**Kick-off: steering servo for the 1/28 scale car**

Our customer, a hobby brand that has its radio-controlled cars made under contract, needs a micro servo with its steering linkage. It goes into a new 1/28 scale car and is also sold boxed as a spare, so every unit must fit every car without hand work. Plan for 30,000 a year.

**Fixed by the car**
- Chassis opening 23.5 x 12.6 mm, with two 2 mm screws 28.5 mm apart.
- 17 mm free below the mounting plate and 24 mm above it.
- The steering ends in a 4 mm ball. The link is 29.5 mm between ball centres and must adjust by 1.5 mm each way, without being taken off.
- The receiver gives 4.8 to 6 V and a 1 to 2 ms pulse, on 0.64 mm pins at 2.54 mm pitch, up to 200 mm away. It can spare 2.7 W at 6 V for a stalled motor.
- The output takes the arms of the 9 g class: 4.8 mm spline, 20 teeth.

**Performance**
- Move the link 6 mm each way, within 45 degrees of output each way.
- Push or pull 6 N in the link, in short strokes, on any permitted supply.
- Turn 60 degrees in 0.15 s, unloaded, at 4.8 V.
- Withstand 9.5 N in the link, or 0.10 N m at the output.
- Children drive into skirting boards. With the steering straight ahead, a knock that throws the arm 40 degrees must do no harm, and the steering must return by itself.
- Dusty floors and damp air; no immersion.
- 16 g complete, with lead and link.

**Cost**
US$4.00 ex works, complete, with tooling spread over three years.

**Making it**
We have press work, turning, milling, injection moulding, die casting, board assembly and bench assembly. Regular suppliers cover motors, bearings, springs, sintered parts, cable, fasteners and plating.

---

## What the car asks of one small shaft

The link must move 6 mm within 45 degrees. An 8 mm arm would need 49 degrees. A 10.5 mm arm needs asin(6/10.5) = 35 degrees and gives 7.4 mm at 45.

With that arm, 6 N is 0.063 N m and 9.5 N is 0.10 N m. A knock has no fixed size, so something must give way above 0.063 N m and below what the gears can bear.

## Fitting motor, sensor and gears into 23 mm

A case of 23 x 12.4 mm leaves 0.5 and 0.2 mm in the opening. With 1.05 mm walls, 20.9 mm remains inside.

| Choice | Taken | Alternative | Why it loses |
|---|---|---|---|
| Motor | Upright beside the sensor: 8 + 10 = 18 mm | Lying: 10.5 body + 2.5 shaft + 10 sensor = 23 mm | Longer than the room |
| Gear shafts | Two, 6 mm apart, gears stacked in turn | One shaft per gear: 5.6 + 3 x 6 = 23.6 mm from motor to output | Longer than the room |
| Gears | Moulded plastic | Cut metal | Cutting every wheel works against US$4.00 |
| Output bearing | Plain bore in the case | Ball bearing | Another bought piece, for a load that the bore should take |
| Knocks | Sprung cam under the arm | Solid arm and stronger gears | The blow passes on to the mounts and steering |
| Link | Left- and right-hand threads | Right-hand threads at both ends | One end must come off its ball to adjust |

The upright motor sets the depth. Floor 1.05, gap 0.5, motor 10.5 and deck 1.05 put the gear deck 13.1 mm up. The ears' undersides lie at 14.6 mm.

## A ratio between speed and push

The motor is a bought 8 x 10 mm brushed type: 18,750 rpm, 1.0 mN m and 0.45 A at stall on 6 V. At 4.8 V it turns at 15,000 rpm, so 60 degrees in 0.15 s allows a ratio of 225 at most. At 90 per cent efficiency per stage, 6 N needs at least 120.

Four stages of 8:48, 10:38, 13:35 and 7:23 give 202:1.

| At the output | N m |
|---|---|
| Needed for 6 N | 0.063 |
| Stall at 4.8 V: 0.0008 x 202 x 0.9^4 | 0.106 |
| Stall at 6 V | 0.132 |
| A third of stall at 6 V, taken as the lasting rating | 0.044 |

So 6 N is for short strokes only.

Tooth force grows from 1.3 N at the motor pinion to 29 N at the output (0.132 / 4.6 mm). The modules grow from 0.2 to 0.4 and the wheel faces from 0.65 to 3 mm. Nylon is drawn at the fast end, acetal in the middle and glass-filled nylon for the last two gears. Their roots see up to an estimated 82 MPa at stall, still to be tested.

The first and third gears spin on a 1 mm pin. The output mesh pushes it with 32 N (0.045 N m at 1.4 mm), which bends it to about 420 MPa (32 x 5.35 x 1.7 / 7.05 / 0.098), so it is hardened steel. The second gear spins on the sensor's shaft, under the output gear.

## Giving way to a knock

A hub on the output spline has three V notches. The arm is a cup over it, with three ridges pressed into them by a coil spring. A knock turns the arm and lifts it by up to 1.65 mm.

The spring has 0.8 mm wire, a 5.1 mm mean diameter and 2.5 active coils, which gives 12.3 N/mm. Fitted from 7.7 to 6.4 mm it presses with 16 N, and with 36 N at full lift. Straight flanks would let the torque more than double. These flatten from 43 to 22 degrees instead.

For friction of 0.1 to 0.2, I estimate that the saver starts to yield at 0.07 to 0.09 N m and ends at no more than 0.11. That lies just above the 6 N duty and below stall at 6 V. The last flank is steeper than the friction angle of 11 degrees, so the arm can slide home. Upright walls end the yield at 46 degrees.

Arm length matters here too: at 13 mm, 6 N would be 0.078 N m and could slip a well-greased saver.

Nylon may swell by 2 per cent in damp air. That is 0.16 mm on the 8.1 mm hub, and the acetal cup leaves 0.2 mm.

## Holding the output against the link

The ball stands 9.5 mm above the middle of the output's upper bearing, and the lower bearing, the sensor's bush, is 9.8 mm below it. With 9.5 N in the link alone, the bush takes 9 N and the upper bore 19 N. The tooth force that holds the arm, 22 N plus 10 N of separation, raises them to about 16 and 28 N at worst. Over 5 x 0.9 mm, 28 N is 6.2 MPa, which greased glass-filled nylon in ABS should bear at this slow swing; wear is to be tested.

A lug on the output gear meets ribs in the top case after 85 degrees each way, well outside the steering range.

## A link that trims in place

The turnbuckle forms M2 threads of opposite hand in two identical nylon ball ends with plain pilots. One mould serves both, nothing is tapped, and the tight thread replaces lock nuts. One turn changes the length by 0.8 mm. The rod can go 0.95 mm deeper into each end, so the link shortens by 1.9 mm. Lengthened by 1.5 mm, it keeps 3.3 mm in each end.

The sockets have 3.75 mm mouths that snap over 4 mm balls.

## Pieces and processes

At 30,000 a year moulds pay, and they give every spare the same fit.

| Piece | Material | Process and what it asks |
|---|---|---|
| Top case, middle case, bottom cover | ABS | Moulded; walls about 1 mm, 0.6 degree draft |
| Motor pinion, first gear | PA6 | Moulded, pin gated |
| Second gear | Acetal | Moulded; gate mark in a well |
| Third gear, output gear | PA6-GF30 | Moulded; gate mark in a well |
| Saver hub | PA6 | Moulded, parted at its foot |
| Saver arm, spring cap | Acetal | Moulded |
| Saver spring | Spring steel | Coiled with closed ends, plated |
| Ball ends, 2 | PA6 | One mould with a slide for the pilot |
| Pivot ball | Brass C360 | Turned |
| Turnbuckle | Brass C360 | Turned from hexagon bar, nickel plated |
| Control board | FR4 | Etched, parts on one side |

Bought: motor, 5 kilohm sensor, gear pin, screws, lead and plug.

## Lead, board and wires

The board, 12.3 x 10 mm, lies below the sensor. The lead's three 1.1 mm cores leave through a 0.9 mm gap between cover and middle case, which grips them, so a light tug does not reach the solder. No wire crosses a moving joint. The sensor and motor wires are 21 and 18 mm long, so they can be soldered on the bench, and their loops are stowed around the board.

## Assembly and service

1. Press the pinion onto the motor; solder lead, motor and sensor to the board; push sensor and motor into the middle case from below.
2. Press in the pin, stack and grease the gears, and fit the top case.
3. Lay in the board, close the cover and drive four screws from below.
4. Centre the servo under power; fit hub, arm, spring, cap and centre screw.
5. Assemble the link, snap in the ball and screw it to the arm.

The centre screw frees the whole saver, so a standard arm with a shorter screw can take its place.

## Against the brief

- **Opening and screws:** met as drawn; 23 x 12.4 mm, slotted holes at 28.5 mm. To fit every car without hand work, moulding and seam tolerances must stay within the 0.2 mm.
- **Height:** met; 14.6 mm below the plate and 20.8 above, also with the saver lifted.
- **Link:** met; 29.5 mm, +/-1.5 mm in place, for a 4 mm ball.
- **Travel:** met; 6 mm at 35 degrees.
- **Speed:** to be tested; 0.13 s at 4.8 V from the motor's free speed, before gear drag.
- **6 N:** to be tested; the motor gives 0.106 N m at 4.8 V, enough for short strokes, but the saver may yield from 0.07 N m, close to the 0.063 needed. Heating needs a test too, since 6 N exceeds the lasting rating.
- **9.5 N, 0.10 N m:** to be tested; by the estimate the saver gives way before this load. If the customer, still to be asked, wants it held, the spring must be stiffer. The tooth roots and the sensor's 1.5 mm shaft, at about 220 MPa (16 x 4.55 / 0.331), are the weak spots.
- **40 degree knock and return:** the arm can give 46 degrees; the return depends on friction, so it and repeated knocks are to be tested. A blow from one lock toward the other can use up the saver and reach the gears. I accept that, since the brief asks only for knocks with the steering straight ahead, and three notches of 108 degrees already fill most of the circle.
- **Supply:** not shown; 6 V x 0.45 A = 2.7 W for the motor, with no margin for its scatter or the logic's 50 mA. The board must limit the current.
- **Plug, spline and pulse:** plug and spline met, at 2.54 mm pitch and 4.8 mm with 20 teeth; the controller's response to the pulse is to be tested.
- **Lead:** met; about 250 mm.
- **Dust and damp:** to be tested; the upper seam overlaps only at its ends, and nothing is sealed. Swelling by 2 per cent would spread the first nylon mesh by 0.11 mm (5.6 x 0.02), beyond its 0.06 mm of play, and bind it: pinion and first gear need acetal or more centre distance.
- **Mass:** to be tested; estimated at 14 g.
- **30,000 a year:** not shown; moulded pieces and stock bought parts suit it, but mould cycles and bench hours for 2,500 a month must be worked out.
- **US$4.00:** not costed. Moulded gears, the plain bearing and the shared ball-end mould serve it. Quotes, bench time and twelve moulds must be summed before release.

design.py (build123d, millimetres) builds the pieces and their assembly, and ends with product, the parts list, where each made piece names the folder of its shop programs. Its other words: bodies: what moves as one, the first standing still; joins: how the copies of a body hold; joints: a tree, each at 0 in the pose drawn; holds_by: the pair that keeps a setting, or hand, or load; stops: copies that meet at the end of a range; couples: gears, screws, belts and cables; followers: pushed along until they touch; springs: their two ends; cables: drawn only; order: each copy with the way it comes from, and how far; show: about six seconds of the product at work; part_of: the larger machine; yearly: how many are made in a year; spec: the ratings, loads, sizes and flows of such a product; turn: leaves its place by turning; drives: what moves each axis; tools: tool points with their payload. Part 1 of 2:

FILE: design.py
"""Micro steering servo of the 9 g class, with a spring servo saver and a turnbuckle link."""

import math

from build123d import *


# ---- Case: three ABS mouldings; it fits the 23.5 x 12.6 chassis opening of the 9 g class
CASE_L, CASE_W, CORNER_R = 23.0, 12.4, 1.2
COVER_H, MIDDLE_H, TOP_H = 4.0, 9.1, 5.0
WALL, BODY_WALL = 1.0, 1.05  # of the top case; of middle case and bottom cover
DRAFT = 0.6
EDGE_R = 0.3
LEAD_IN = 0.2
SPIGOT_H, SPIGOT_PLAY, SPIGOT_XS = 0.6, 0.05, (-7.5, 8.7)  # both ends of the deck stand up into the top case
SCREW_X, SCREW_Y = 9.95, 4.65
COLUMN_R = 1.35  # screw columns of the top case
GUIDE_R, GUIDE_D, GUIDE_MOUTH_D = 1.7, 1.3, 1.6  # screw columns of the middle case and their bores' foot
HEAD_NOTCH, HEAD_NOTCH_H = 2.7, 0.6
CASE_SCREW_D, CASE_SCREW_L, CASE_SCREW_PITCH = 1.0, 15.0, 0.25
CASE_SCREW_HEAD_D, CASE_SCREW_HEAD_H = 1.8, 0.55
CASE_SCREW_HOLE, CASE_PILOT_D, CASE_PILOT_DEPTH = 1.1, 0.8, 3.2
EAR_SPAN, EAR_W, EAR_T, EAR_UNDER, EAR_R = 32.6, 12.0, 1.6, 1.5, 0.8
EAR_PITCH, EAR_HOLE_D, EAR_SLOT = 28.5, 2.2, 1.2  # for the 2 mm mounting screws of the 9 g class
BEVEL = 0.7
PANEL_X, PANEL_L, PANEL_W, PANEL_DEPTH = 7.5, 5.4, 9.6, 0.1
MARK_D, MARK_PIP_D = 2.4, 0.8
TOWER_D, TOWER_H = 12.4, 3.7
COLLAR_D, COLLAR_H = 9.6, 1.0
LOBE_D, PIP_D, BLEND_R = 6.4, 2.3, 0.8
SEAT_H, SEAT_CHAMFER = 2.8, 0.6  # seats of motor and potentiometer
CORING_D, CORING_AT = 2.0, (0.5, 4.0)

Z_MIDDLE = COVER_H
Z_TOP = Z_MIDDLE + MIDDLE_H
Z_SEAT = Z_TOP - BODY_WALL
Z_TOWER = Z_TOP + TOP_H + TOWER_H
Z_COLLAR = Z_TOWER + COLLAR_H
SCREWS = [(sx * SCREW_X, sy * SCREW_Y) for sx in (-1, 1) for sy in (-1, 1)]

# ---- Gear train, 202:1, from the motor to the output. The pinion on the potentiometer's shaft has 13 teeth, so that its rim is
# 1.2 tooth depths thick. At stall the roots bear 33 MPa at most in nylon, 44 in acetal and 82 in glass-filled nylon.
STAGES = [(0.2, 8, 48), (0.25, 10, 38), (0.25, 13, 35), (0.4, 7, 23)]  # module, pinion, wheel
# Pressure angle; then in modules the shift (pinion outward, wheel inward) and the addenda of pinion and wheel
TOOTH_FORMS = [(20, 0.6, 1.4, 0.6), (25, 0.4, 1.3, 0.7), (25, 0.5, 1.4, 0.6), (25, 0.4, 1.25, 0.7)]
TIP_CLEARANCE, ROOT_FILLET = 0.2, 0.25  # in modules; the centre play adds to the clearance
BACKLASH = 0.015  # off each tooth
CENTRE_PLAY = 0.02
FACES = [0.65, 0.95, 1.5, 3.0]  # of the wheels
GEAR_GAP, END_FLOAT, RELIEF, TRAP_PLAY = 0.25, 0.1, 0.1, 0.15
THRUST_H, THRUST_D = 0.15, 2.2  # pad on the deck under the first gear
BORE_PLAY = 0.04
PIN_D, PIN_L, PIN_SEAT, PIN_SPARE, PIN_GRIP, SLIP_FIT = 1.0, 10.0, 1.7, 0.2, 0.015, 0.02  # the pin bottoms in the deck
PINION_L, PINION_GRIP = 1.6, 0.02
PAD_RADII, PAD_ANGLE = (1.6, 2.6), 220  # C-shaped thrust pad under the second gear
WELL_D, WELL_DEPTH = 1.2, 0.2  # wells that keep the gate marks below the faces
WELL_RADII = [1.9, 3.4, 2.4, 3.4]  # in the four wheels, clear of what they rest on

OUTPUT_X = -5.3
PIN_X = OUTPUT_X + STAGES[3][0] * sum(STAGES[3][1:]) / 2 + CENTRE_PLAY
MOTOR_X = PIN_X + STAGES[0][0] * sum(STAGES[0][1:]) / 2 + CENTRE_PLAY
Z_WHEELS = [Z_TOP + THRUST_H + sum(FACES[:k]) + k * GEAR_GAP for k in range(4)]
Z_THIRD_TOP = Z_WHEELS[3] + FACES[3] + RELIEF
Z_PIN = Z_WHEELS[0] - PIN_SEAT
RATIO = math.prod(wheel / pinion for _, pinion, wheel in STAGES)

# ---- Output gear: its spline is the 4.8 mm, 20-tooth one of the 9 g class
SPLINE_D, SPLINE_ROOT_D, SPLINE_TEETH, SPLINE_L, SPLINE_PLAY = 4.8, 4.4, 20, 2.3, 0.04
JOURNAL_D, JOURNAL_PLAY, SHOULDER_D = 5.0, 0.1, 5.6
GEAR_CORING = (3.6, 5.8, 2.0)  # inner and outer diameter, depth
TRAVEL, NEUTRAL = 170, 90  # between the stops; the arm's angle from +x in the middle
LUG_R, LUG_ANGLE, STOP_ANGLE = 4.85, 40, 40
RECESS_RADII = (4.4, 3.8)  # foot and top of the lug's way under the collar

# ---- Motor and potentiometer
MOTOR_D, MOTOR_FLATS, MOTOR_L = 10.0, 8.0, 10.5
MOTOR_BOSS_D, MOTOR_BOSS_H, MOTOR_TAIL_D, MOTOR_TAIL_H = 4.0, 0.6, 3.2, 0.35
MOTOR_SHAFT_D, MOTOR_SHAFT_L, MOTOR_FLAT = 0.8, 2.5, 0.25
MOTOR_TAG_Y, MOTOR_TAG_X = 2.6, -3.0
MOTOR_STALL, MOTOR_RPM, STAGE_EFFICIENCY = 0.001, 18750, 0.9  # N m and rpm at 6 V
POT_D, POT_H, POT_BUSH_D, POT_BUSH_H = 10.0, 3.0, 2.4, 1.0
POT_SHAFT_D, POT_SHAFT_L, POT_FLAT, POT_FLAT_L, KEY_GRIP = 1.5, 7.4, 0.5, 1.6, 0.03
POT_PEG_D, POT_PEG_L, POT_PEG_X = 1.0, 1.7, -3.5
POT_TAG_X, POT_TAG_PITCH, POT_TAG_L = -3.0, 1.5, 1.6
MOTOR_GRIP, POT_GRIP, CAN_PLAY = 0.04, 0.1, 0.2  # push fits in the seats, and the play on the way there
POT_GRIP_H = 1.6  # the seat grips only after the peg has entered its hole
BOSS_PLAY = 0.04  # the deck centres motor and potentiometer by their bearings
PRONG_X, PRONG_Y, PRONG_W, PRONG_T = -3.2, 3.85, 1.3, 1.15  # on the bottom cover, under the potentiometer's rim

KEY_DEPTH = Z_SEAT + POT_SHAFT_L + RELIEF - Z_WHEELS[3]

# ---- Board and wires
BOARD_L, BOARD_W, BOARD_T, BOARD_X = 12.3, 10.0, 0.8, -4.15
BOARD_CORNER = 2.0  # clears the case screws
Z_BOARD = 2.3
RIB_XS, RIB_W, RIB_Y = (-8.7, -1.6), 1.1, 4.2  # ledges and ribs that hold the board
LEAD_PAD_X, LEAD_PAD_PITCH = -4.85, 1.27  # on the board
WIRE_PAD_X, MOTOR_PAD_Y = 5.0, 3.2  # on the board
LAP_L = 0.8  # the lead and the motor wires lie flat on pads under the board, this much longer than wide
CORE_D, WIRE_D, Z_LEAD = 1.1, 0.5, 1.7
LOOP_R, SENSOR_LOOP_X, Z_SENSOR_LOOP, MOTOR_LOOP_X, Z_MOTOR_LOOP = 1.55, -3.2, 5.4, -4.6, 1.45  # service loops of the wires
LEAD_SLOT = 3.5
LEAD_PINCH = 0.9  # between the cover's notch and the tongue

# ---- Servo saver
SAVER_D, Z_SAVER, SAVER_H = 10.0, 23.2, 6.5
ARM_L, ARM_T, ARM_END_D, ARM_BOSS_H, ARM_ANGLE = 10.5, 1.5, 4.2, 4.0, 77
HUB_D, HUB_H, Z_HUB, HUB_PLAY = 8.1, 2.9, 23.0, 0.2  # the play lets the nylon hub swell in the acetal arm
POST_D, POST_BORE, POST_PLAY = 4.1, 2.6, 0.1
CAM_R, CAM_TIP, CAM_LIFT, CAM_YIELD = 3.0, 0.5, 1.65, 46  # inner radius, height of the ridges' tips, lift, angle
RIDGES, RIDGE_TIP, RIDGE_HALF = 3, 2.5, 8  # count and half angles
SPRING_D, SPRING_WIRE = 5.9, 0.8
SPRING_COILS, SPRING_FREE, SPRING_SEAT_D = 2.5, 7.7, 6.1
ARM_POCKET, CAP_POCKET = 2.9, 0.4  # seats of the spring
CAP_D, CAP_T, Z_CAP = 7.3, 1.2, 32.8
CENTRE_SCREW_D, CENTRE_SCREW_HEAD_D, CENTRE_SCREW_HEAD_H = 2.5, 4.7, 1.4
CENTRE_SCREW_L, CENTRE_SCREW_PITCH, CENTRE_PILOT_D = 14.0, 0.45, 2.1

Z_ARM_TOP = Z_SAVER + SAVER_H
Z_SPRING = Z_ARM_TOP - ARM_POCKET
SPRING_FITTED = Z_CAP + CAP_POCKET - Z_SPRING
HUB_WELL = (-(HUB_D + SPLINE_D) / 4, 0)  # between two notches

# ---- Link: the sockets take the 4 mm balls of 1/28 scale steering
BALL_D, BALL_RISE, BALL_TOP = 4.0, 2.1, 1.2
BALL_NECK_D, BALL_BORE, BALL_SINK_D = 2.9, 2.1, 2.5
BALL_SCREW_D, BALL_SCREW_HEAD_D, BALL_SCREW_RIM = 2.0, 3.7, 0.15
BALL_SCREW_L, M2_PITCH, M2_PILOT_D = 8.0, 0.4, 1.65
LINK_L, LINK_ANGLE, LINK_DROOP, OUTER_ROLL = 29.5, 13, 13, 30
RING_D, RING_T, RING_EDGE_R, MOUTH_D = 6.4, 1.9, 0.8, 3.75
SOCKET_PLAY, BALL_TILT = 0.1, 20
SHANK_D, SHANK_L, SHANK_RAMP = 3.4, 8.1, (2.2, 4.5)
SHANK_FLARE_R = 2.0
SHANK_HOLE_L = 5.0
ROD_THREAD_D, ROD_NECK_D, ROD_NECK_L, HEX_AF, HEX_L = 2.0, 1.7, 1.4, 3.5, 4.0
MARK_COLLAR, MARK_GROOVE, MARK_GROOVE_D = 0.4, 0.6, 2.9  # marks the left-hand end
ROD_L = 21.4

ROD_THREAD_L = (ROD_L - HEX_L) / 2 - ROD_NECK_L
BALL_AT = Vector(OUTPUT_X + ARM_L * math.cos(math.radians(ARM_ANGLE)), ARM_L * math.sin(math.radians(ARM_ANGLE)), Z_ARM_TOP + BALL_RISE)
BALL_SCREW_H = BALL_TOP + (BALL_SCREW_HEAD_D - BALL_SINK_D) / 2 + BALL_SCREW_RIM

# ---- Plug: three ways at 2.54 mm, for the 0.64 mm square pins of a receiver
PLUG_L, PLUG_W, PLUG_T, PLUG_PITCH = 14.5, 7.8, 2.3, 2.54
PLUG_RIB_L, PLUG_RIB_H = 4.6, 0.5
PLUG_WINDOW_X, PLUG_WINDOW_L, PLUG_LATCH_L = 3.8, 2.2, 1.8
CONTACT_X, CONTACT_L, CONTACT_W, CONTACT_T = 1.0, 11.0, 1.7, 1.5
PLUG_FOOT, PLUG_HEADING, PLUG_DIP, PLUG_LEAN = (-54.3, -16.5), 13, 7, 12

# Middle core of the lead as it lies coiled: x, y, z, and the ribbon's roll from upright
LEAD = [
    (-21, -0.6, 1.1, 90), (-29, -1.0, 0.6, 90), (-39, -0.6, 0.6, 90), (-50, -0.3, 0.7, 85), (-60, -0.2, 1.0, 70),
    (-66.1, -1.5, 1.4, 40), (-70.2, -4.4, 1.7, 15), (-72.9, -8.5, 1.7, 0), (-74.0, -14.2, 1.7, -15), (-73.8, -21.1, 1.5, -35),
    (-72.2, -28.2, 1.3, -50), (-68.8, -34.8, 1.2, -55), (-63.0, -40.0, 1.5, -35), (-57.4, -41.3, 1.7, -10), (-52.8, -39.6, 1.7, 0),
    (-49.6, -35.5, 1.7, 5), (-47.9, -29.8, 1.7, 15), (-48.9, -23.2, 1.7, 35), (-52.7, -19.0, 2.2, 30), (-57.5, -18.8, 2.6, 10),
    (-62.2, -20.6, 2.2, 0), (-65.5, -24.5, 1.7, 0), (-66.6, -29.4, 1.6, -25), (-65.2, -33.6, 1.4, -45), (-60.8, -36.5, 1.7, -15),
    (-55.9, -35.6, 1.7, 0), (-52.7, -31.9, 1.7, 10), (-51.0, -27.2, 1.8, 30), (-51.8, -23.2, 3.0, 40), (-55.3, -21.9, 4.4, 20),
    (-59.4, -23.2, 5.5, 0), (-64.0, -25.2, 5.5, 0), (-66.7, -28.9, 5.5, 0), (-65.4, -33.2, 5.5, 0), (-60.7, -35.0, 5.5, 0),
    (-54.5, -34.5, 5.5, 0), (-48.6, -32.3, 5.5, 0), (-44.9, -28.3, 5.5, -10), (-44.3, -22.6, 4.8, -35), (-47.4, -17.4, 4.0, -20),
]

UP = (Align.CENTER, Align.CENTER, Align.MIN)
DOWN = (Align.CENTER, Align.CENTER, Align.MAX)


def level(z):
    return Plane.XY.offset(z)


def polar(radius, degrees):
    return radius * math.cos(math.radians(degrees)), radius * math.sin(math.radians(degrees))


def lean(height):
    """How far a drafted wall moves in over that height."""
    return height * math.tan(math.radians(DRAFT))


def rim(part, z, radius, x=0.0):
    """The round edges of that radius at height z, about (x, 0)."""
    return [e for e in part.edges().filter_by(GeomType.CIRCLE) if abs(e.radius - radius) < 0.01 and (e.arc_center - Vector(x, 0, z)).length < 0.01]


def case_outline(z=0.0, inset=0.0):
    with BuildSketch(level(z)) as outline:
        RectangleRounded(CASE_L - 2 * inset, CASE_W - 2 * inset, CORNER_R - inset)
    return outline.sketch


def room_outline(z=0.0, inset=WALL, column=COLUMN_R):
    """The room inside the walls, less the four screw columns."""
    with BuildSketch(level(z)) as outline:
        Rectangle(CASE_L - 2 * inset, CASE_W - 2 * inset)
        with Locations(*[(x + math.copysign(2, x), y + math.copysign(2, y)) for x, y in SCREWS]):
            RectangleRounded(4 + 2 * column, 4 + 2 * column, column, mode=Mode.SUBTRACT)
    return outline.sketch


def motor_outline(z, x=0.0, grip=0.0):
    with BuildSketch(level(z)) as outline:
        with Locations((x, 0)):
            Circle((MOTOR_D - grip) / 2)
            Rectangle(MOTOR_FLATS - grip, 2 * MOTOR_D, mode=Mode.INTERSECT)
    return outline.sketch


def sector(z, inner, outer, middle, angle, x=0.0):
    """Part of a ring about (x, 0), centred on the direction middle."""
    start, end = middle - angle / 2, middle + angle / 2
    with BuildSketch(Plane(origin=(x, 0, z))) as outline:
        with BuildLine():
            ThreePointArc(polar(outer, start), polar(outer, middle), polar(outer, end))
            Line(polar(outer, end), polar(inner, end))
            ThreePointArc(polar(inner, end), polar(inner, middle), polar(inner, start))
            Line(polar(inner, start), polar(outer, start))
        make_face()
    return outline.sketch


def gear_outline(z, module, teeth, pressure_angle, shift, addendum, dedendum):
    """Involute spur teeth with fully rounded roots, the first one along +x."""
    alpha = math.radians(pressure_angle)
    base, tip, root = module * teeth / 2 * math.cos(alpha), module * (teeth / 2 + addendum), module * (teeth / 2 - dedendum)
    foot = root + ROOT_FILLET * module
    low = max(base, foot)

    def flank(radius, middle, side):
        roll = math.acos(min(base / radius, 1))
        thickness = math.pi / 2 + 2 * shift * math.tan(alpha) - BACKLASH / module
        return polar(radius, middle + side * math.degrees(thickness / teeth + (math.tan(alpha) - alpha) - (math.tan(roll) - roll)))

    edges, pitch = [], 360 / teeth
    for at in (k * pitch for k in range(teeth)):
        for side in (-1, 1):
            edges.append(Edge.make_three_point_arc(*[flank(r, at, side) for r in (low, 0.6 * low + 0.4 * tip, tip)]))
            if foot < base:
                edges.append(Edge.make_line(flank(foot, at, side), flank(base, at, side)))
        edges.append(Edge.make_line(flank(tip, at, -1), flank(tip, at, 1)))
        edges.append(Edge.make_three_point_arc(flank(foot, at, 1), polar(root, at + pitch / 2), flank(foot, at + pitch, -1)))
    with BuildSketch(level(z)) as outline:
        make_face(edges)
    return outline.sketch


def wheel_outline(stage):
    (module, _, teeth), (angle, shift, mate, addendum) = STAGES[stage], TOOTH_FORMS[stage]
    return gear_outline(0, module, teeth, angle, -shift, addendum, mate + TIP_CLEARANCE)


def pinion_outline(stage, z=0.0):
    (module, teeth, _), (angle, shift, addendum, mate) = STAGES[stage], TOOTH_FORMS[stage]
    return gear_outline(z, module, teeth, angle, shift, addendum, mate + TIP_CLEARANCE)


def gate_well(x, y):
    """The well round a pin gate in the face z = 0."""
    with BuildPart() as well:
        with Locations((x, y)):
            Cone(WELL_D / 2, WELL_D / 2 - WELL_DEPTH, WELL_DEPTH, align=UP)
    return well.part


def spline_outline(z, play=0.0):
    step = 360 / SPLINE_TEETH
    tooth = [(SPLINE_ROOT_D, -0.42), (SPLINE_D, -0.1), (SPLINE_D, 0.1), (SPLINE_ROOT_D, 0.42)]
    with BuildSketch(level(z)) as outline:
        Polygon(*[polar((d + play) / 2, (k + share) * step) for k in range(SPLINE_TEETH) for d, share in tooth], align=None)
    return outline.sketch


def flatted_outline(z, d, flat, grip=0.0):
    """Section of a shaft at its flat, or of the hole that grips it."""
    with BuildSketch(level(z)) as outline:
        Circle((d - grip) / 2)
        with Locations((flat - grip / 2, 0)):
            Rectangle(d, 2 * d, align=(Align.MIN, Align.CENTER), mode=Mode.SUBTRACT)
    return outline.sketch


def cam_rise(turn):
    """The arm's lift at that angle. The flanks flatten as the spring's force grows, so that the saver's torque stays level."""
    squeeze = SPRING_FREE - SPRING_FITTED
    return math.sqrt(squeeze**2 + CAM_LIFT * (2 * squeeze + CAM_LIFT) * turn / CAM_YIELD) - squeeze


def cam_lobes(foot, first_half, last_half, top, inner, outer):
    """Three V lobes over the hub's foot, with helical flanks between those half angles, and upright sides from there to top."""
    def height(half):
        return foot + CAM_TIP + cam_rise(half - RIDGE_TIP)

    def fan(half):
        corners = (inner / 2, -half), (2 * outer, -half), (2 * outer, half), (inner / 2, half)
        return Face(Wire.make_polygon([(*polar(r, a), height(half)) for r, a in corners]))

    with BuildPart() as lobe:
        loft([fan(first_half + (last_half - first_half) * k / 6) for k in range(7)])
        extrude(fan(last_half), top - height(last_half), dir=(0, 0, 1))
        Cylinder(outer, top, align=UP, mode=Mode.INTERSECT)
        Cylinder(inner, top, align=UP, mode=Mode.SUBTRACT)
    with BuildPart() as lobes:
        with PolarLocations(0, RIDGES):
            add(lobe.part)
    return lobes.part


def make_bottom_cover():
    """Built rim down: the seam lies on z = 0 and the servo's underside on top."""
    floor = COVER_H - BODY_WALL
    with BuildPart() as cover:
        extrude(case_outline(), COVER_H, taper=DRAFT)
        fillet(cover.edges().group_by(Axis.Z)[-1], EDGE_R)
        with BuildSketch(level(COVER_H)):
            with GridLocations(CASE_L, CASE_W, 2, 2):
                RectangleRounded(2 * HEAD_NOTCH, 2 * HEAD_NOTCH, CASE_SCREW_HEAD_D / 2)
        extrude(amount=-HEAD_NOTCH_H, mode=Mode.SUBTRACT)
        # Room, with steps over the notches for the screw heads
        with BuildSketch():
            RectangleRounded(CASE_L - 2 * BODY_WALL, CASE_W - 2 * BODY_WALL, EDGE_R)
        extrude(amount=floor - HEAD_NOTCH_H, mode=Mode.SUBTRACT)
        extrude(room_outline(0, BODY_WALL, SCREW_X - CASE_L / 2 + HEAD_NOTCH + BODY_WALL), floor, mode=Mode.SUBTRACT)
        # Bed for the motor, with a socket for its rear bearing
        bed = COVER_H - Z_SEAT + MOTOR_L + TRAP_PLAY
        extrude(motor_outline(0, MOTOR_X, -CAN_PLAY), bed, mode=Mode.SUBTRACT)
        with Locations((MOTOR_X, 0, floor)):
            Cylinder(MOTOR_TAIL_D / 2 + BODY_WALL, floor - bed, align=DOWN)
            Cylinder(MOTOR_TAIL_D / 2 + SPIGOT_PLAY, floor, align=DOWN, mode=Mode.SUBTRACT)
        # Prong that keeps the potentiometer in its seat
        with Locations((PRONG_X, -PRONG_Y, 0)):
            Box(PRONG_W, CASE_W / 2 - WALL / 2 - PRONG_Y, floor, align=(Align.CENTER, Align.MAX, Align.MIN))
        with BuildSketch(Plane(origin=(PRONG_X, -PRONG_Y - PRONG_T / 2, 0), x_dir=(1, 0, 0), z_dir=(0, 0, -1))):
            Rectangle(PRONG_W, PRONG_T)
        extrude(amount=Z_SEAT - POT_H - TRAP_PLAY - COVER_H, taper=DRAFT)
        chamfer(cover.edges().group_by(Axis.Z)[0], LEAD_IN)
        # Ledges under the board
        with Locations(*[(x, side * (RIB_Y + WALL / 2), COVER_H - Z_BOARD) for x in RIB_XS for side in (-1, 1)]):
            Box(RIB_W, WALL, Z_BOARD - BODY_WALL, align=UP)
        # Notch for the lead
        with Locations((-CASE_L / 2, 0, 0)):
            Box(3 * WALL, LEAD_SLOT, COVER_H - Z_LEAD + LEAD_PINCH / 2, align=UP, mode=Mode.SUBTRACT)
        with Locations(*SCREWS):
            Cylinder(CASE_SCREW_HOLE / 2, COVER_H, align=UP, mode=Mode.SUBTRACT)
    return cover.part


def drafted(outline, height):
    with BuildPart() as block:
        extrude(outline, height)
        draft([f for f in block.faces() if abs(f.normal_at().Z) < 0.1], Plane.XY, DRAFT)
    return block.part


def screw_groove(x, y, top):
    """Guide of a screw beside the motor, whose can closes it; it ends in a funnel under the deck."""
    toward = math.degrees(math.atan2(-y, MOTOR_X - x))
    with BuildPart() as groove:
        with BuildSketch(Plane(origin=(x, y, 0), x_dir=(*polar(1, toward), 0), z_dir=(0, 0, 1))):
            SlotCenterPoint((GUIDE_D / 2, 0), (0, 0), GUIDE_D)
        extrude(amount=top, taper=DRAFT)
        with BuildSketch(Plane(origin=(x, y, 0), x_dir=(1, 0, 0), z_dir=(0, -1, 0))):
            Polygon((0, 0), (2 * GUIDE_D, 0), (2 * GUIDE_D, top - 2 * GUIDE_D), (0, top), align=None)
        revolve(axis=Axis((x, y, 0), (0, 0, 1)), mode=Mode.INTERSECT)
    return groove.part


def make_middle_case():
    """The lower seam lies on z = 0; the upper one is level with the gear deck."""
    seat, board_top = Z_SEAT - Z_MIDDLE, Z_BOARD + BOARD_T - Z_MIDDLE
    with BuildSketch() as room:
        add(room_outline(0, BODY_WALL, GUIDE_R))
        for x, d in ((MOTOR_X, MOTOR_D), (OUTPUT_X, POT_D)):
            with Locations((x, 0)):
                Circle((d + CAN_PLAY) / 2)
        Rectangle(CASE_L - 2 * BODY_WALL, CASE_W - 2 * BODY_WALL, mode=Mode.INTERSECT)
        with Locations(*[(x, side * (RIB_Y + WALL)) for x in RIB_XS for side in (-1, 1)]):
            Rectangle(RIB_W, 2 * WALL, mode=Mode.SUBTRACT)
    with BuildPart() as case:
        extrude(case_outline(), MIDDLE_H, taper=DRAFT)
        # Spigots for the top case at both ends of the deck
        with BuildSketch(level(MIDDLE_H)):
            add(room_outline(0, WALL + SPIGOT_PLAY, COLUMN_R + SPIGOT_PLAY))
            with Locations((SPIGOT_XS[0], 0)):
                Rectangle(SPIGOT_XS[1] - SPIGOT_XS[0], CASE_W, align=(Align.MIN, Align.CENTER), mode=Mode.SUBTRACT)
        extrude(amount=SPIGOT_H)
        chamfer(case.edges().group_by(Axis.Z)[-1], LEAD_IN)
        # Tongue that pinches the lead
        with Locations((-CASE_L / 2, 0, 0)):
            Box(BODY_WALL, LEAD_SLOT - 2 * SPIGOT_PLAY, Z_MIDDLE - Z_LEAD - LEAD_PINCH / 2, align=(Align.MIN, Align.CENTER, Align.MAX))
        # Room with four screw columns and four ribs; these reach on below the seam to locate the bottom cover and hold the board down
        add(drafted(room.sketch, seat - SEAT_H), mode=Mode.SUBTRACT)
        rib_end = CASE_W / 2 - BODY_WALL - SPIGOT_PLAY
        with Locations(*[(x, side * (RIB_Y + rib_end) / 2) for x in RIB_XS for side in (-1, 1)]):
            Box(RIB_W, rib_end - RIB_Y, -board_top, align=DOWN)
        # Seats of motor and potentiometer under the deck, cored out between them; the potentiometer's is wider at its mouth
        extrude(motor_outline(seat, MOTOR_X, MOTOR_GRIP), -SEAT_H, mode=Mode.SUBTRACT)
        with BuildSketch(Plane(origin=(OUTPUT_X, 0, seat), x_dir=(1, 0, 0), z_dir=(0, -1, 0))):
            tight, wide = (POT_D - POT_GRIP) / 2, (POT_D + CAN_PLAY) / 2 - lean(seat - SEAT_H)
            Polygon((0, 0), (0, -SEAT_H), (wide, -SEAT_H), (wide, -POT_GRIP_H - LEAD_IN), (tight, -POT_GRIP_H), (tight, 0), align=None)
        revolve(axis=Axis((OUTPUT_X, 0, 0), (0, 0, 1)), mode=Mode.SUBTRACT)
        chamfer([e for e in case.edges() if abs(e.center().Z - seat) < 0.01], SEAT_CHAMFER)
        with Locations(*[(CORING_AT[0], side * CORING_AT[1], seat) for side in (-1, 1)]):
            Cylinder(CORING_D / 2, SEAT_H, align=DOWN, mode=Mode.SUBTRACT)
        # Thrust pads of the first and second gear
        with Locations((PIN_X, 0, MIDDLE_H)):
            Cylinder(THRUST_D / 2, THRUST_H, align=UP)
        extrude(sector(MIDDLE_H, *PAD_RADII, 180, PAD_ANGLE, OUTPUT_X), Z_WHEELS[1] - Z_TOP)
        # Bores in the deck for the motor's boss, the potentiometer's bush and its peg, and the blind seat of the gear pin
        for x, d, lead_in in ((MOTOR_X, MOTOR_BOSS_D, LEAD_IN), (OUTPUT_X, POT_BUSH_D, LEAD_IN), (OUTPUT_X + POT_PEG_X, POT_PEG_D, EDGE_R)):
            with Locations((x, 0, seat)):
                Cylinder((d + BOSS_PLAY) / 2, BODY_WALL + SPIGOT_H, align=UP, mode=Mode.SUBTRACT)
            chamfer(rim(case, seat, (d + BOSS_PLAY) / 2, x), lead_in)
        with Locations((PIN_X, 0, MIDDLE_H + THRUST_H)):
            Cylinder((PIN_D - PIN_GRIP) / 2, PIN_SEAT, align=DOWN, mode=Mode.SUBTRACT)
        chamfer(rim(case, MIDDLE_H + THRUST_H, (PIN_D - PIN_GRIP) / 2, PIN_X), RELIEF)
        # Guides that lead the four screws from seam to seam
        with Locations(*SCREWS):
            Cone(GUIDE_D / 2, CASE_SCREW_HOLE / 2, MIDDLE_H, align=UP, mode=Mode.SUBTRACT)
            Cone(GUIDE_MOUTH_D / 2, CASE_SCREW_HOLE / 2, WALL / 2, align=UP, mode=Mode.SUBTRACT)
        for side in (-1, 1):
            add(screw_groove(SCREW_X, side * SCREW_Y, seat + BODY_WALL / 2), mode=Mode.SUBTRACT)
    return case.part


def ears():
    with BuildPart() as plate:
        with BuildSketch(level(EAR_UNDER)):
            RectangleRounded(EAR_SPAN, EAR_W, EAR_R)
            with GridLocations(EAR_PITCH, 0, 2, 1):
                Circle(EAR_HOLE_D / 2, mode=Mode.SUBTRACT)
            with GridLocations(EAR_SPAN, 0, 2, 1):
                Rectangle(EAR_SPAN - EAR_PITCH, EAR_SLOT, mode=Mode.SUBTRACT)
        extrude(amount=EAR_T)
        fillet([e for e in plate.edges().filter_by(Axis.Z) if abs(e.center().X) > EAR_PITCH / 2 and abs(e.center().Y) < EAR_SLOT], EDGE_R)
        fillet(plate.edges().group_by(Axis.Z)[-1], LEAD_IN)
    return plate.part


def tower():
    """Over the output gear, flush with the case's sides; it blends into the lobe over the third gear. A rib joins its collar to the pip of the gear pin."""
    with BuildPart() as cap:
        with BuildSketch(level(TOP_H - WALL)) as plan:
            with Locations((OUTPUT_X, 0)):
                Circle(TOWER_D / 2)
            with Locations((PIN_X, 0)):
                Circle(LOBE_D / 2)
            fillet([v for v in plan.vertices() if abs(v.Y) > PIP_D / 2], BLEND_R)
        extrude(amount=TOWER_H + WALL, taper=DRAFT)
        fillet(cap.edges().group_by(Axis.Z)[-1], EDGE_R)
        with BuildSketch(level(TOP_H + TOWER_H)) as plan:
            with Locations((OUTPUT_X, 0)):
                Circle(COLLAR_D / 2)
            SlotCenterPoint(((OUTPUT_X + PIN_X) / 2, 0), (PIN_X, 0), PIP_D)
            fillet([v for v in plan.vertices() if abs(v.Y) > PIP_D / 4 and v.X < PIN_X - RELIEF], EDGE_R)
        extrude(amount=COLLAR_H)
        fillet(cap.edges().group_by(Axis.Z)[-1], EDGE_R)
        extrude(case_outline(EAR_UNDER), Z_COLLAR - Z_TOP, taper=DRAFT, mode=Mode.INTERSECT)
        # Cove round the foot of the lobe
        with BuildSketch(Plane(origin=(PIN_X, 0, TOP_H), x_dir=(1, 0, 0), z_dir=(0, -1, 0))):
            Rectangle(LOBE_D / 2 + EDGE_R - RELIEF, EDGE_R, align=Align.MIN)
            with Locations((LOBE_D / 2 + EDGE_R - RELIEF / 2, EDGE_R + RELIEF / 10)):
                Circle(EDGE_R, mode=Mode.SUBTRACT)
        revolve(axis=Axis((PIN_X, 0, 0), (0, 0, 1)))
    return cap.part


def make_top_case():
    """The seam lies on z = 0."""
    roof, collar, ceiling = Z_TOWER - WALL - Z_TOP, Z_COLLAR - Z_TOP, TOP_H - WALL
    with BuildPart() as case:
        extrude(case_outline(), EAR_UNDER)
        extrude(case_outline(EAR_UNDER), TOP_H - EAR_UNDER, taper=DRAFT)
        fillet(case.edges().group_by(Axis.Z)[-1], EDGE_R)
        # Bevel at the motor end
        with BuildSketch(Plane.XZ):
            Polygon((CASE_L / 2 - BEVEL, TOP_H), (CASE_L / 2, TOP_H - BEVEL), (CASE_L / 2, TOP_H), align=None)
        extrude(amount=CASE_W, both=True, mode=Mode.SUBTRACT)
        add(ears())
        add(tower())
        # Sunk panel and its round mark
        with BuildSketch(level(TOP_H)):
            with Locations((PANEL_X, 0)):
                RectangleRounded(PANEL_L, PANEL_W, 2 * EDGE_R)
        extrude(amount=-PANEL_DEPTH, mode=Mode.SUBTRACT)
        with BuildSketch(level(TOP_H - PANEL_DEPTH)):
            with Locations((PANEL_X, 0)):
                Circle(MARK_D / 2)
                Circle(MARK_PIP_D / 2, mode=Mode.SUBTRACT)
        extrude(amount=-PANEL_DEPTH, mode=Mode.SUBTRACT)
        # Gear room, and the lug's way under the collar
        add(drafted(room_outline(), ceiling), mode=Mode.SUBTRACT)
        for x, d in ((OUTPUT_X, TOWER_D), (PIN_X, LOBE_D)):
            with Locations((x, 0, ceiling)):
                Cone(d / 2 - WALL - RELIEF / 2, d / 2 - WALL - RELIEF / 2 - lean(TOWER_H), TOWER_H, align=UP, mode=Mode.SUBTRACT)
        with Locations((OUTPUT_X, 0, roof)):
            Cone(*RECESS_RADII, COLLAR_H, align=UP, mode=Mode.SUBTRACT)
        # A pad keeps the wall's thickness under the panel
        with Locations((MOTOR_X - 0.4, 0, ceiling)):
            Box(CASE_L / 2 - WALL / 2 - MOTOR_X + 0.4, CASE_W - WALL, 2 * PANEL_DEPTH, align=(Align.MIN, Align.CENTER, Align.MAX))
        # Stops for the output gear's lug: each meets it over 1.8 mm2, which is 20 MPa at stall
        stop_foot = Z_THIRD_TOP + END_FLOAT - Z_TOP
        for side in (-1, 1):
            middle = 180 + side * (TRAVEL + LUG_ANGLE + STOP_ANGLE) / 2
            extrude(sector(stop_foot, SHOULDER_D / 2 + RELIEF, TOWER_D / 2 - WALL, middle, STOP_ANGLE, OUTPUT_X), roof + RELIEF - stop_foot)
            extrude(sector(roof, SHOULDER_D / 2 + RELIEF, RECESS_RADII[0] + RELIEF, middle, STOP_ANGLE, OUTPUT_X), COLLAR_H)
        # Plain bearing of the output, and the boss of the gear pin, whose hole is deeper than the longest pin
        with Locations((OUTPUT_X, 0, collar)):
            Cylinder((JOURNAL_D + JOURNAL_PLAY) / 2, WALL, align=DOWN, mode=Mode.SUBTRACT)
        with Locations((PIN_X, 0, stop_foot)):
            Cylinder(PIP_D / 2, roof - stop_foot, align=UP)
            Cylinder((PIN_D + SLIP_FIT) / 2, Z_PIN + PIN_L + PIN_SPARE - Z_TOP - stop_foot, align=UP, mode=Mode.SUBTRACT)
        chamfer(rim(case, stop_foot, (PIN_D + SLIP_FIT) / 2, PIN_X) + rim(case, collar - WALL, (JOURNAL_D + JOURNAL_PLAY) / 2, OUTPUT_X), RELIEF)
        with Locations(*SCREWS):
            Cylinder(CASE_PILOT_D / 2, CASE_PILOT_DEPTH, align=UP, mode=Mode.SUBTRACT)
            Cone(CASE_SCREW_HOLE / 2, CASE_PILOT_D / 2, CASE_SCREW_PITCH, align=UP, mode=Mode.SUBTRACT)
    return case.part


def compound_gear(stage, height, shaft_d):
    """The wheel of one stage, with the pinion of the next on top."""
    with BuildPart() as gear:
        extrude(wheel_outline(stage), FACES[stage])
        extrude(pinion_outline(stage + 1, FACES[stage]), height - FACES[stage])
        Cylinder((shaft_d + BORE_PLAY) / 2, height, align=UP, mode=Mode.SUBTRACT)
        chamfer(rim(gear, 0, (shaft_d + BORE_PLAY) / 2), RELIEF)
        add(gate_well(WELL_RADII[stage], 0), mode=Mode.SUBTRACT)
    return gear.part


def make_first_gear():
    return compound_gear(0, Z_WHEELS[2] - Z_WHEELS[0], PIN_D)


def make_second_gear():
    return compound_gear(1, Z_WHEELS[3] - Z_WHEELS[1] - END_FLOAT, POT_SHAFT_D)


def make_third_gear():
    return compound_gear(2, Z_THIRD_TOP - Z_WHEELS[2], PIN_D)


def make_output_gear():
    """The saver's arm points along +x, the stop lug along +y."""
    shoulder, spline = Z_COLLAR - WALL - END_FLOAT - Z_WHEELS[3], Z_HUB - Z_WHEELS[3]
    step, (wide, narrow) = Z_TOWER - WALL - TRAP_PLAY - Z_WHEELS[3], [r - RELIEF for r in RECESS_RADII]
    with BuildPart() as gear:
        extrude(wheel_outline(3), FACES[3])
        Cylinder(SHOULDER_D / 2, shoulder, align=UP)
        Cylinder(JOURNAL_D / 2, spline - RELIEF, align=UP)
        chamfer(gear.edges().group_by(Axis.Z)[-1], RELIEF / 2)
        extrude(spline_outline(spline - RELIEF), SPLINE_L + RELIEF)
        # Stop lug: it follows the tower's roof, and stands on teeth that never mesh
        with BuildSketch(Plane.XZ.rotated((0, 0, 180 - NEUTRAL - LUG_ANGLE / 2))):
            Polygon((JOURNAL_D / 2, 0), (LUG_R, 0), (LUG_R, step), (wide, step), (narrow, shoulder - RELIEF / 2), (JOURNAL_D / 2, shoulder - RELIEF / 2), align=None)
        revolve(axis=Axis.Z, revolution_arc=LUG_ANGLE)
        # Lead-in of the spline
        with BuildSketch(Plane.XZ):
            top = spline + SPLINE_L
            Polygon((SPLINE_ROOT_D / 2 - 0.1, top), (SPLINE_D / 2 + 0.1, top - 0.4), (SPLINE_D / 2 + 0.1, top), align=None)
        revolve(axis=Axis.Z, mode=Mode.SUBTRACT)
        # Cored underside, socket for the potentiometer (round at its mouth, keyed above), pilot of the centre screw
        with BuildSketch():
            Circle(GEAR_CORING[1] / 2)
            Circle(GEAR_CORING[0] / 2, mode=Mode.SUBTRACT)
        extrude(amount=GEAR_CORING[2], mode=Mode.SUBTRACT)
        add(gate_well(*polar(WELL_RADII[3], -NEUTRAL)), mode=Mode.SUBTRACT)
        Cylinder((POT_SHAFT_D - KEY_GRIP) / 2, KEY_DEPTH - RELIEF - POT_FLAT_L, align=UP, mode=Mode.SUBTRACT)
        extrude(flatted_outline(0, POT_SHAFT_D, POT_FLAT, KEY_GRIP), KEY_DEPTH, mode=Mode.SUBTRACT)
        chamfer(rim(gear, 0, (POT_SHAFT_D - KEY_GRIP) / 2), RELIEF)
        with Locations((0, 0, KEY_DEPTH)):
            Cylinder(CENTRE_PILOT_D / 2, top - KEY_DEPTH, align=UP, mode=Mode.SUBTRACT)
        chamfer(rim(gear, top, CENTRE_PILOT_D / 2), EDGE_R)
    return gear.part


def make_motor_pinion():
    """The face with the gate mark lies on z = 0; it is fitted away from the motor."""
    with BuildPart() as pinion:
        extrude(pinion_outline(0), PINION_L)
        extrude(flatted_outline(0, MOTOR_SHAFT_D, MOTOR_FLAT, PINION_GRIP), PINION_L, mode=Mode.SUBTRACT)
    return pinion.part


def make_gear_pin():
    with BuildPart() as pin:
        Cylinder(PIN_D / 2, PIN_L, align=UP)
        chamfer(pin.edges().filter_by(GeomType.CIRCLE), PIN_D / 10)
    return pin.part


def make_motor():
    """The front of the can lies on z = 0; the solder tags lie in two pockets of the end cap."""
    with BuildPart() as motor:
        extrude(motor_outline(0), -MOTOR_L)
        chamfer(motor.edges().group_by(Axis.Z)[-1], SEAT_CHAMFER + 0.1)
        Cylinder(MOTOR_BOSS_D / 2, MOTOR_BOSS_H, align=UP)
        with Locations((0, 0, -MOTOR_L)):
            Cylinder(MOTOR_TAIL_D / 2, MOTOR_TAIL_H, align=DOWN)
        with Locations(*[(MOTOR_TAG_X, side * MOTOR_TAG_Y, -MOTOR_L) for side in (-1, 1)]):
            Box(2.4, 1.6, 0.8, align=UP, mode=Mode.SUBTRACT)
            Box(0.2, 0.8, 0.8, align=(Align.MIN, Align.CENTER, Align.MIN))
        with Locations((0, 0, MOTOR_BOSS_H)):
            Cylinder(MOTOR_SHAFT_D / 2 + 0.02, MOTOR_L, align=DOWN, mode=Mode.SUBTRACT)
    return motor.part


def make_motor_shaft():
    with BuildPart() as shaft:
        with Locations((0, 0, MOTOR_SHAFT_L - PINION_L)):
            Cylinder(MOTOR_SHAFT_D / 2, MOTOR_SHAFT_L - PINION_L + MOTOR_L - MOTOR_BOSS_H, align=DOWN)
        extrude(flatted_outline(MOTOR_SHAFT_L - PINION_L, MOTOR_SHAFT_D, MOTOR_FLAT), PINION_L)
        chamfer(shaft.edges().group_by(Axis.Z)[-1], MOTOR_SHAFT_D / 10)
    return shaft.part


def make_potentiometer():
    """The face that seats under the deck lies on z = 0."""
    with BuildPart() as pot:
        Cylinder(POT_D / 2, POT_H, align=DOWN)
        chamfer(pot.edges().group_by(Axis.Z)[-1], SEAT_CHAMFER + 0.1)
        Cylinder(POT_BUSH_D / 2, POT_BUSH_H, align=UP)
        with Locations((POT_PEG_X, 0)):
            Cylinder(POT_PEG_D / 2, POT_PEG_L, align=UP)
        chamfer(pot.edges().group_by(Axis.Z)[-1], EDGE_R)
        with Locations(*[(POT_TAG_X, k * POT_TAG_PITCH, -POT_H) for k in (-1, 0, 1)]):
            Box(0.25, 0.8, POT_TAG_L, align=DOWN)
        Cylinder(POT_SHAFT_D / 2 + 0.02, 2 * POT_H, mode=Mode.SUBTRACT)
    return pot.part


def make_potentiometer_shaft():
    flat = POT_SHAFT_L - POT_FLAT_L
    with BuildPart() as shaft:
        with Locations((0, 0, -POT_H)):
            Cylinder(POT_SHAFT_D / 2, POT_H + flat, align=UP)
            Cylinder(POT_BUSH_D / 2, EDGE_R, align=DOWN)
        extrude(flatted_outline(flat, POT_SHAFT_D, POT_FLAT), POT_FLAT_L)
        chamfer(shaft.edges().group_by(Axis.Z)[-1], LEAD_IN)
    return shaft.part


def board_corners(notch=True):
    """Outline of the board, its two corners at the lead's end cut back for the screws, and one edge notched for the cover's prong."""
    x, y, cut = BOARD_L / 2, BOARD_W / 2, BOARD_CORNER
    left, right, floor = PRONG_X - BOARD_X - PRONG_W / 2 - RELIEF, PRONG_X - BOARD_X + PRONG_W / 2 + RELIEF, PRONG_Y - RELIEF
    prong = [(right, y), (right, floor), (left, floor), (left, y)] if notch else []
    return [(x, -y), (x, y), *prong, (cut - x, y), (-x, y - cut), (-x, cut - y), (cut - x, -y)]


def make_board():
    with BuildPart() as board:
        with BuildSketch():
            Polygon(*board_corners(), align=None)
        extrude(amount=BOARD_T)
    return board.part


def make_case_screw():
    with BuildPart() as screw:
        Cylinder(CASE_SCREW_HEAD_D / 2, CASE_SCREW_HEAD_H, align=UP)
        fillet(screw.edges().group_by(Axis.Z)[-1], EDGE_R)
        Cylinder(CASE_SCREW_D / 2, CASE_SCREW_L, align=DOWN)
        chamfer(screw.edges().group_by(Axis.Z)[0], CASE_SCREW_PITCH / 2)
        with BuildSketch(level(CASE_SCREW_HEAD_H)):
            Rectangle(1.1, 0.25)
            Rectangle(0.25, 1.1)
        extrude(amount=-0.35, mode=Mode.SUBTRACT)
    return screw.part


def make_saver_hub():
    post_top = Z_CAP + CAP_POCKET - Z_HUB
    with BuildPart() as hub:
        Cone(HUB_D / 2, HUB_D / 2 - lean(HUB_H), HUB_H, align=UP)
        with Locations((0, 0, HUB_H)):
            Cone(POST_D / 2, POST_D / 2 - lean(post_top - HUB_H), post_top - HUB_H, align=UP)
        chamfer(hub.edges().group_by(Axis.Z)[-1], LEAD_IN)
        # V notches; their upright ends stop the yield beyond the steering's full lock
        add(cam_lobes(0, RIDGE_TIP / 2, RIDGE_HALF + CAM_YIELD, HUB_H, CAM_R, HUB_D / 2 + 0.5), mode=Mode.SUBTRACT)
        extrude(spline_outline(0, SPLINE_PLAY), SPLINE_L, mode=Mode.SUBTRACT)
        Cone(SPLINE_D / 2 + 0.1, SPLINE_ROOT_D / 2 - 0.1, 0.4, align=UP, mode=Mode.SUBTRACT)
        Cylinder(POST_BORE / 2, post_top, align=UP, mode=Mode.SUBTRACT)
        add(gate_well(*HUB_WELL), mode=Mode.SUBTRACT)
    return hub.part


def make_saver_arm():
    """A cup that hides the hub; the arm points along +x."""
    under, foot = SAVER_H - ARM_T, Z_HUB - Z_SAVER
    roof = foot + HUB_H + TRAP_PLAY
    taper = math.degrees(math.acos((SAVER_D - ARM_END_D) / 2 / ARM_L))
    with BuildPart() as arm:
        with BuildSketch(level(under)):
            with BuildLine():
                root, end = polar(SAVER_D / 2, taper), polar(ARM_END_D / 2, taper)
                ThreePointArc(root, (-SAVER_D / 2, 0), (root[0], -root[1]))
                Line((root[0], -root[1]), (ARM_L + end[0], -end[1]))
                ThreePointArc((ARM_L + end[0], -end[1]), (ARM_L + ARM_END_D / 2, 0), (ARM_L + end[0], end[1]))
                Line((ARM_L + end[0], end[1]), root)
            make_face()
        extrude(amount=ARM_T)
        fillet(arm.edges().group_by(Axis.Z)[-1], EDGE_R)
        Cone(SAVER_D / 2 - lean(under), SAVER_D / 2, under, align=UP)
        with Locations((ARM_L, 0, under)):
            Cylinder(ARM_END_D / 2, ARM_BOSS_H - ARM_T, align=DOWN)
        fillet(rim(arm, SAVER_H - ARM_BOSS_H, ARM_END_D / 2, ARM_L), EDGE_R)
        # Room for the hub, with three V ridges, on which the arm stands without rocking
        Cone((HUB_D + HUB_PLAY) / 2, (HUB_D + HUB_PLAY) / 2 - lean(roof), roof, align=UP, mode=Mode.SUBTRACT)
        chamfer(rim(arm, 0, (HUB_D + HUB_PLAY) / 2), LEAD_IN)
        add(cam_lobes(foot, RIDGE_TIP, RIDGE_HALF, roof + RELIEF, CAM_R + HUB_PLAY / 2, HUB_D / 2 + 0.3))
        # Bore on the post, seat of the spring, pilot of the ball screw
        Cylinder((POST_D + POST_PLAY) / 2, SAVER_H, align=UP, mode=Mode.SUBTRACT)
        with Locations((0, 0, SAVER_H)):
            Cylinder(SPRING_SEAT_D / 2, ARM_POCKET, align=DOWN, mode=Mode.SUBTRACT)
        with Locations((ARM_L, 0, SAVER_H)):
            Cylinder(M2_PILOT_D / 2, ARM_BOSS_H, align=DOWN, mode=Mode.SUBTRACT)
        chamfer(rim(arm, SAVER_H, M2_PILOT_D / 2, ARM_L), LEAD_IN)
    return arm.part


def make_saver_spring():
    with BuildPart() as spring:
        Cylinder(SPRING_D / 2, SPRING_FITTED, align=UP)
        Cylinder(SPRING_D / 2 - SPRING_WIRE, SPRING_FITTED, align=UP, mode=Mode.SUBTRACT)
    return spring.part


def make_spring_cap():
    with BuildPart() as cap:
        Cylinder(CAP_D / 2, CAP_T, align=UP)
        fillet(cap.edges().group_by(Axis.Z)[-1], LEAD_IN)
        Cylinder(SPRING_SEAT_D / 2, CAP_POCKET, align=UP, mode=Mode.SUBTRACT)
        Cylinder(POST_BORE / 2, CAP_T, align=UP, mode=Mode.SUBTRACT)
    return cap.part


def make_centre_screw():
    r, h = CENTRE_SCREW_HEAD_D / 2, CENTRE_SCREW_HEAD_H
    with BuildPart() as screw:
        with BuildSketch(Plane.XZ):
            with BuildLine():
                Polyline((1.0, h), (0, h), (0, 0), (r, 0), (r, 0.25))
                RadiusArc((r, 0.25), (1.0, h), -2.6)
            make_face()
        revolve(axis=Axis.Z)
        Cylinder(CENTRE_SCREW_D / 2, CENTRE_SCREW_L, align=DOWN)
        chamfer(screw.edges().group_by(Axis.Z)[0], EDGE_R)
        with BuildSketch(level(h)):
            RegularPolygon(1.5 / 2, 6, major_radius=False)
        extrude(amount=-1.0, mode=Mode.SUBTRACT)
    return screw.part


def make_pivot_ball():
    """The ball's centre is the origin."""
    with BuildPart() as ball:
        Sphere(BALL_D / 2)
        Cylinder(BALL_NECK_D / 2, BALL_RISE, align=DOWN)
        split(bisect_by=level(BALL_TOP), keep=Keep.BOTTOM)
        with Locations((0, 0, BALL_TOP)):
            CounterSinkHole(BALL_BORE / 2, BALL_SINK_D / 2, counter_sink_angle=90)
    return ball.part


def make_ball_screw():
    """The top of its countersunk head lies on z = 0."""
    r, head = BALL_SCREW_D / 2, BALL_SCREW_HEAD_D / 2
    with BuildPart() as screw:
        with BuildSketch(Plane.XZ):
            Polygon((0, 0), (0, -BALL_SCREW_L), (r - LEAD_IN, -BALL_SCREW_L), (r, LEAD_IN - BALL_SCREW_L), (r, r - head - BALL_SCREW_RIM), (head, -BALL_SCREW_RIM), (head, 0), align=None)
        revolve(axis=Axis.Z)
        with BuildSketch():
            RegularPolygon(1.3 / 2, 6, major_radius=False)
        extrude(amount=-0.8, mode=Mode.SUBTRACT)
    return screw.part


def ball_ring():
    """The ring, flaring into a strap that ends inside the shank."""
    with BuildPart() as ring:
        with BuildSketch(level(-RING_T / 2)) as plan:
            Circle(RING_D / 2)
            Rectangle(SHANK_L - RING_T, SHANK_D - RELIEF, align=(Align.MIN, Align.CENTER))
            fillet([v for v in plan.vertices() if 0 < v.X < RING_D / 2], SHANK_FLARE_R)
        extrude(amount=RING_T)
        fillet([e for e in ring.edges().filter_by(Plane.XY) if e.center().X < SHANK_L - RING_T - RELIEF], RING_EDGE_R)
    return ring.part

def make_ball_end():
    """The socket's centre is the origin; the shank points along +x."""
    r, (ramp_start, ramp_end) = SHANK_D / 2, SHANK_RAMP
    with BuildPart() as end:
        # Round shank, flattened toward the ring
        with Locations(Plane.YZ.offset(ramp_start - RELIEF)):
            Cylinder(r, SHANK_L - ramp_start + RELIEF, align=UP)
        chamfer(end.edges().group_by(Axis.X)[-1], RELIEF)
        with BuildSketch(Plane.XZ):
            Polygon((ramp_start - 2 * RELIEF, RING_T / 2 - RELIEF), (ramp_end, r + 0.05), (ramp_end, SHANK_D), (ramp_start - 2 * RELIEF, SHANK_D), align=None)
            mirror(about=Plane.XZ)
        extrude(amount=RING_D, both=True, mode=Mode.SUBTRACT)
        add(ball_ring())
        # Socket, which snaps over the ball and then swivels freely
        Cylinder(MOUTH_D / 2, 2 * RING_T, mode=Mode.SUBTRACT)
        Sphere((BALL_D + SOCKET_PLAY) / 2, mode=Mode.SUBTRACT)
        with BuildSketch(Plane.XZ):
            Polygon((0, RING_T / 2 - RELIEF), (MOUTH_D / 2, RING_T / 2 - RELIEF), (MOUTH_D / 2 + 2 * RELIEF, RING_T / 2 + RELIEF), (0, RING_T / 2 + RELIEF), align=None)
            mirror(about=Plane.XZ)
        revolve(axis=Axis.Z, mode=Mode.SUBTRACT)
        # Plain pilot, in which the turnbuckle forms a tight thread of either hand
        with Locations(Plane.YZ.offset(SHANK_L)):
            CounterSinkHole(M2_PILOT_D / 2, ROD_THREAD_D / 2 + LEAD_IN / 2, SHANK_HOLE_L, counter_sink_angle=90)
    return end.part


def make_turnbuckle():
    """Along z, centred; the left-hand thread and its groove lie toward -z."""
    half, crest, neck = ROD_L / 2, ROD_THREAD_D / 2, ROD_NECK_D / 2
    with BuildPart() as rod:
        with BuildSketch(level(-HEX_L / 2)):
            RegularPolygon(HEX_AF / 2, 6, major_radius=False)
        extrude(amount=HEX_L)
        with BuildSketch(Plane.XZ):
            Polygon((0, HEX_L / 2), (0, -HEX_L / 2), (HEX_AF / 2 - 0.05, -HEX_L / 2), (HEX_AF, 0.8 - HEX_L / 2), (HEX_AF, HEX_L / 2 - 0.8), (HEX_AF / 2 - 0.05, HEX_L / 2), align=None)
            with Locations((MARK_GROOVE_D / 2, MARK_COLLAR - HEX_L / 2)):
                Rectangle(HEX_AF, MARK_GROOVE, align=(Align.MIN, Align.MIN), mode=Mode.SUBTRACT)
        revolve(axis=Axis.Z, mode=Mode.INTERSECT)
        with BuildSketch(Plane.XZ):
            Polygon((0, 0), (neck, 0), (neck, half - ROD_THREAD_L - 0.3), (crest, half - ROD_THREAD_L), (crest, half - EDGE_R), (crest - EDGE_R, half), (0, half), align=None)
            mirror(about=Plane.XZ)
        revolve(axis=Axis.Z)
    return rod.part


def make_plug_housing():
    """The tip lies on x = 0 and the lower edge on z = 0; the windows face -y."""
    ways = [PLUG_W / 2 + k * PLUG_PITCH for k in (-1, 0, 1)]
    start = (Align.MIN, Align.MIN, Align.CENTER)
    with BuildPart() as plug:
        Box(PLUG_L, PLUG_T, PLUG_W, align=Align.MIN)
        chamfer(plug.edges().filter_by(Axis.X).group_by(Axis.Y)[-1], EDGE_R)
        with Locations((PLUG_L - PLUG_RIB_L, 0, 0)):
            Box(PLUG_RIB_L, PLUG_T + PLUG_RIB_H, PLUG_W, align=Align.MIN)
        with Locations(*[(CONTACT_X, (PLUG_T - CONTACT_T) / 2, z) for z in ways]):
            Box(PLUG_L, CONTACT_T, CONTACT_W, align=start, mode=Mode.SUBTRACT)
        with Locations(*[(0, PLUG_T / 2, z) for z in ways]):
            Box(2 * CONTACT_X, 1.0, 1.0, mode=Mode.SUBTRACT)
        # Windows, and the slits that free the latches behind them
        with Locations(*[(PLUG_WINDOW_X, 0, z) for z in ways]):
            Box(PLUG_WINDOW_L, PLUG_T / 2, CONTACT_W, align=start, mode=Mode.SUBTRACT)
        with Locations(*[(PLUG_WINDOW_X + PLUG_WINDOW_L, 0, z + side * (CONTACT_W - EDGE_R) / 2) for z in ways for side in (-1, 1)]):
            Box(PLUG_LATCH_L, PLUG_T / 2, EDGE_R, align=start, mode=Mode.SUBTRACT)
    return plug.part


def make_plug_contact():
    """A box socket along +x, with its crimp barrel behind and its locking tab toward -y."""
    ahead = (Align.MIN, Align.CENTER, Align.CENTER)
    box_l = PLUG_WINDOW_X + PLUG_WINDOW_L - CONTACT_X
    with BuildPart() as contact:
        Box(CONTACT_L, CONTACT_T, CONTACT_W, align=ahead)
        with Locations((box_l, -PLUG_T / 2 + RELIEF, 0)):
            Box(1.6, PLUG_T / 2, CONTACT_W - EDGE_R, align=(Align.MAX, Align.MIN, Align.CENTER))
        Box(box_l, 0.64, 0.64, align=ahead, mode=Mode.SUBTRACT)
        with Locations(Plane.YZ.offset(CONTACT_L)):
            Hole(CORE_D / 2 + 0.05, CONTACT_L - box_l - 1)
    return contact.part


def gear_angles():
    """How far motor pinion, first, second, third and output gear are turned, so that their teeth mesh."""
    angles = [ARM_ANGLE]
    for (_, pinion, wheel), side in zip(STAGES[::-1], (0, 180, 0, 0)):
        angles.insert(0, (side + 180 + (180 - wheel * (angles[0] - side)) / pinion) % 360)
    return angles


PLUG_PLACE = Location((*PLUG_FOOT, 0), (0, 0, PLUG_HEADING)) * Rot(Y=PLUG_DIP) * Rot(X=PLUG_LEAN) * Pos(-PLUG_L, 0, 0)
LINK_PLACE = Location(BALL_AT, (0, 0, LINK_ANGLE)) * Rot(Y=LINK_DROOP)


def cable(d, finish, points, first, last):
    """A cable on the case through the points, which leaves along first and arrives along last."""
    points = [Vector(p) for p in points]
    ways = [Vector(first), *((b - a).normalized() + (c - b).normalized() for a, b, c in zip(points, points[1:], points[2:])), Vector(last)]
    return {"d": d, "finish": finish, "through": [["case", list(p), list(w.normalized())] for p, w in zip(points, ways)]}


def lead_core(k, finish):
    """One core of the flat lead: k is 1 for ground, 0 for supply, -1 for signal."""
    inside = [(BOARD_X + LEAD_PAD_X + LAP_L / 2, -k * LEAD_PAD_PITCH, Z_LEAD), (-CASE_L / 2, -k * CORE_D, Z_LEAD), (-CASE_L / 2 - 1.5, -k * CORE_D, Z_LEAD)]
    coil = []
    for before, (x, y, z, roll), after in zip([inside[-1], *LEAD], LEAD, [*LEAD[1:], PLUG_FOOT]):
        left = Vector(before[1] - after[1], after[0] - before[0], 0).normalized()
        up, aside = polar(k * CORE_D, roll)
        coil.append(Vector(x, y, z + up) + left * aside)
    ends = [(PLUG_PLACE * Pos(x, PLUG_T / 2, PLUG_W / 2 + k * PLUG_PITCH)).position for x in (PLUG_L, CONTACT_X + CONTACT_L)]
    return cable(CORE_D, finish, [*inside, *coil, *ends], (-1, 0, 0), ends[1] - ends[0])


def wire(finish, *way):
    """A thin wire in the case through those places, each with its direction."""
    return {"d": WIRE_D, "finish": finish, "through": [["case", list(at), list(Vector(along).normalized())] for at, along in way]}


def sensor_wire(k, finish):
    """21 mm long, with one turn stowed between the potentiometer and the board."""
    tag, pad, y, r, z = OUTPUT_X + POT_TAG_X, BOARD_X + WIRE_PAD_X, k * POT_TAG_PITCH, LOOP_R, Z_SENSOR_LOOP
    turn = [((SENSOR_LOOP_X + polar(r, a - 90)[0], y + 1.2 * WIRE_D * (a / 360 - 0.5), z + r + polar(r, a - 90)[1]), (polar(1, a)[0], 0, polar(1, a)[1])) for a in range(0, 361, 90)]
    return wire(finish, ((tag, y, Z_SEAT - POT_H - POT_TAG_L), (0, 0, -1)), ((tag + r + LEAD_IN, y, z), (1, 0, 0)), *turn, ((pad - r - LEAD_IN, y, z), (1, 0, 0)), ((pad, y, Z_BOARD + BOARD_T), (0, 0, -1)))


def motor_wire(side, finish):
    """18 mm long, with a loop stowed under the board."""
    near, r, z, under = 0.8 * WIRE_D, LOOP_R, Z_MOTOR_LOOP, Z_BOARD - 0.6 * WIRE_D
    return wire(finish, ((MOTOR_X + MOTOR_TAG_X, side * MOTOR_TAG_Y, under), (-1, 0, 0)), ((MOTOR_LOOP_X + r, side * near, z), (-1, 0, 0)),
                ((MOTOR_LOOP_X, side * near, z), (-1, 0, 0)), ((MOTOR_LOOP_X - r, side * (near + r), z), (0, side, 0)), ((MOTOR_LOOP_X, side * (near + 2 * r), z), (1, 0, 0)),
                ((BOARD_X + WIRE_PAD_X - LAP_L / 2, side * MOTOR_PAD_Y, under), (1, 0, 0)))
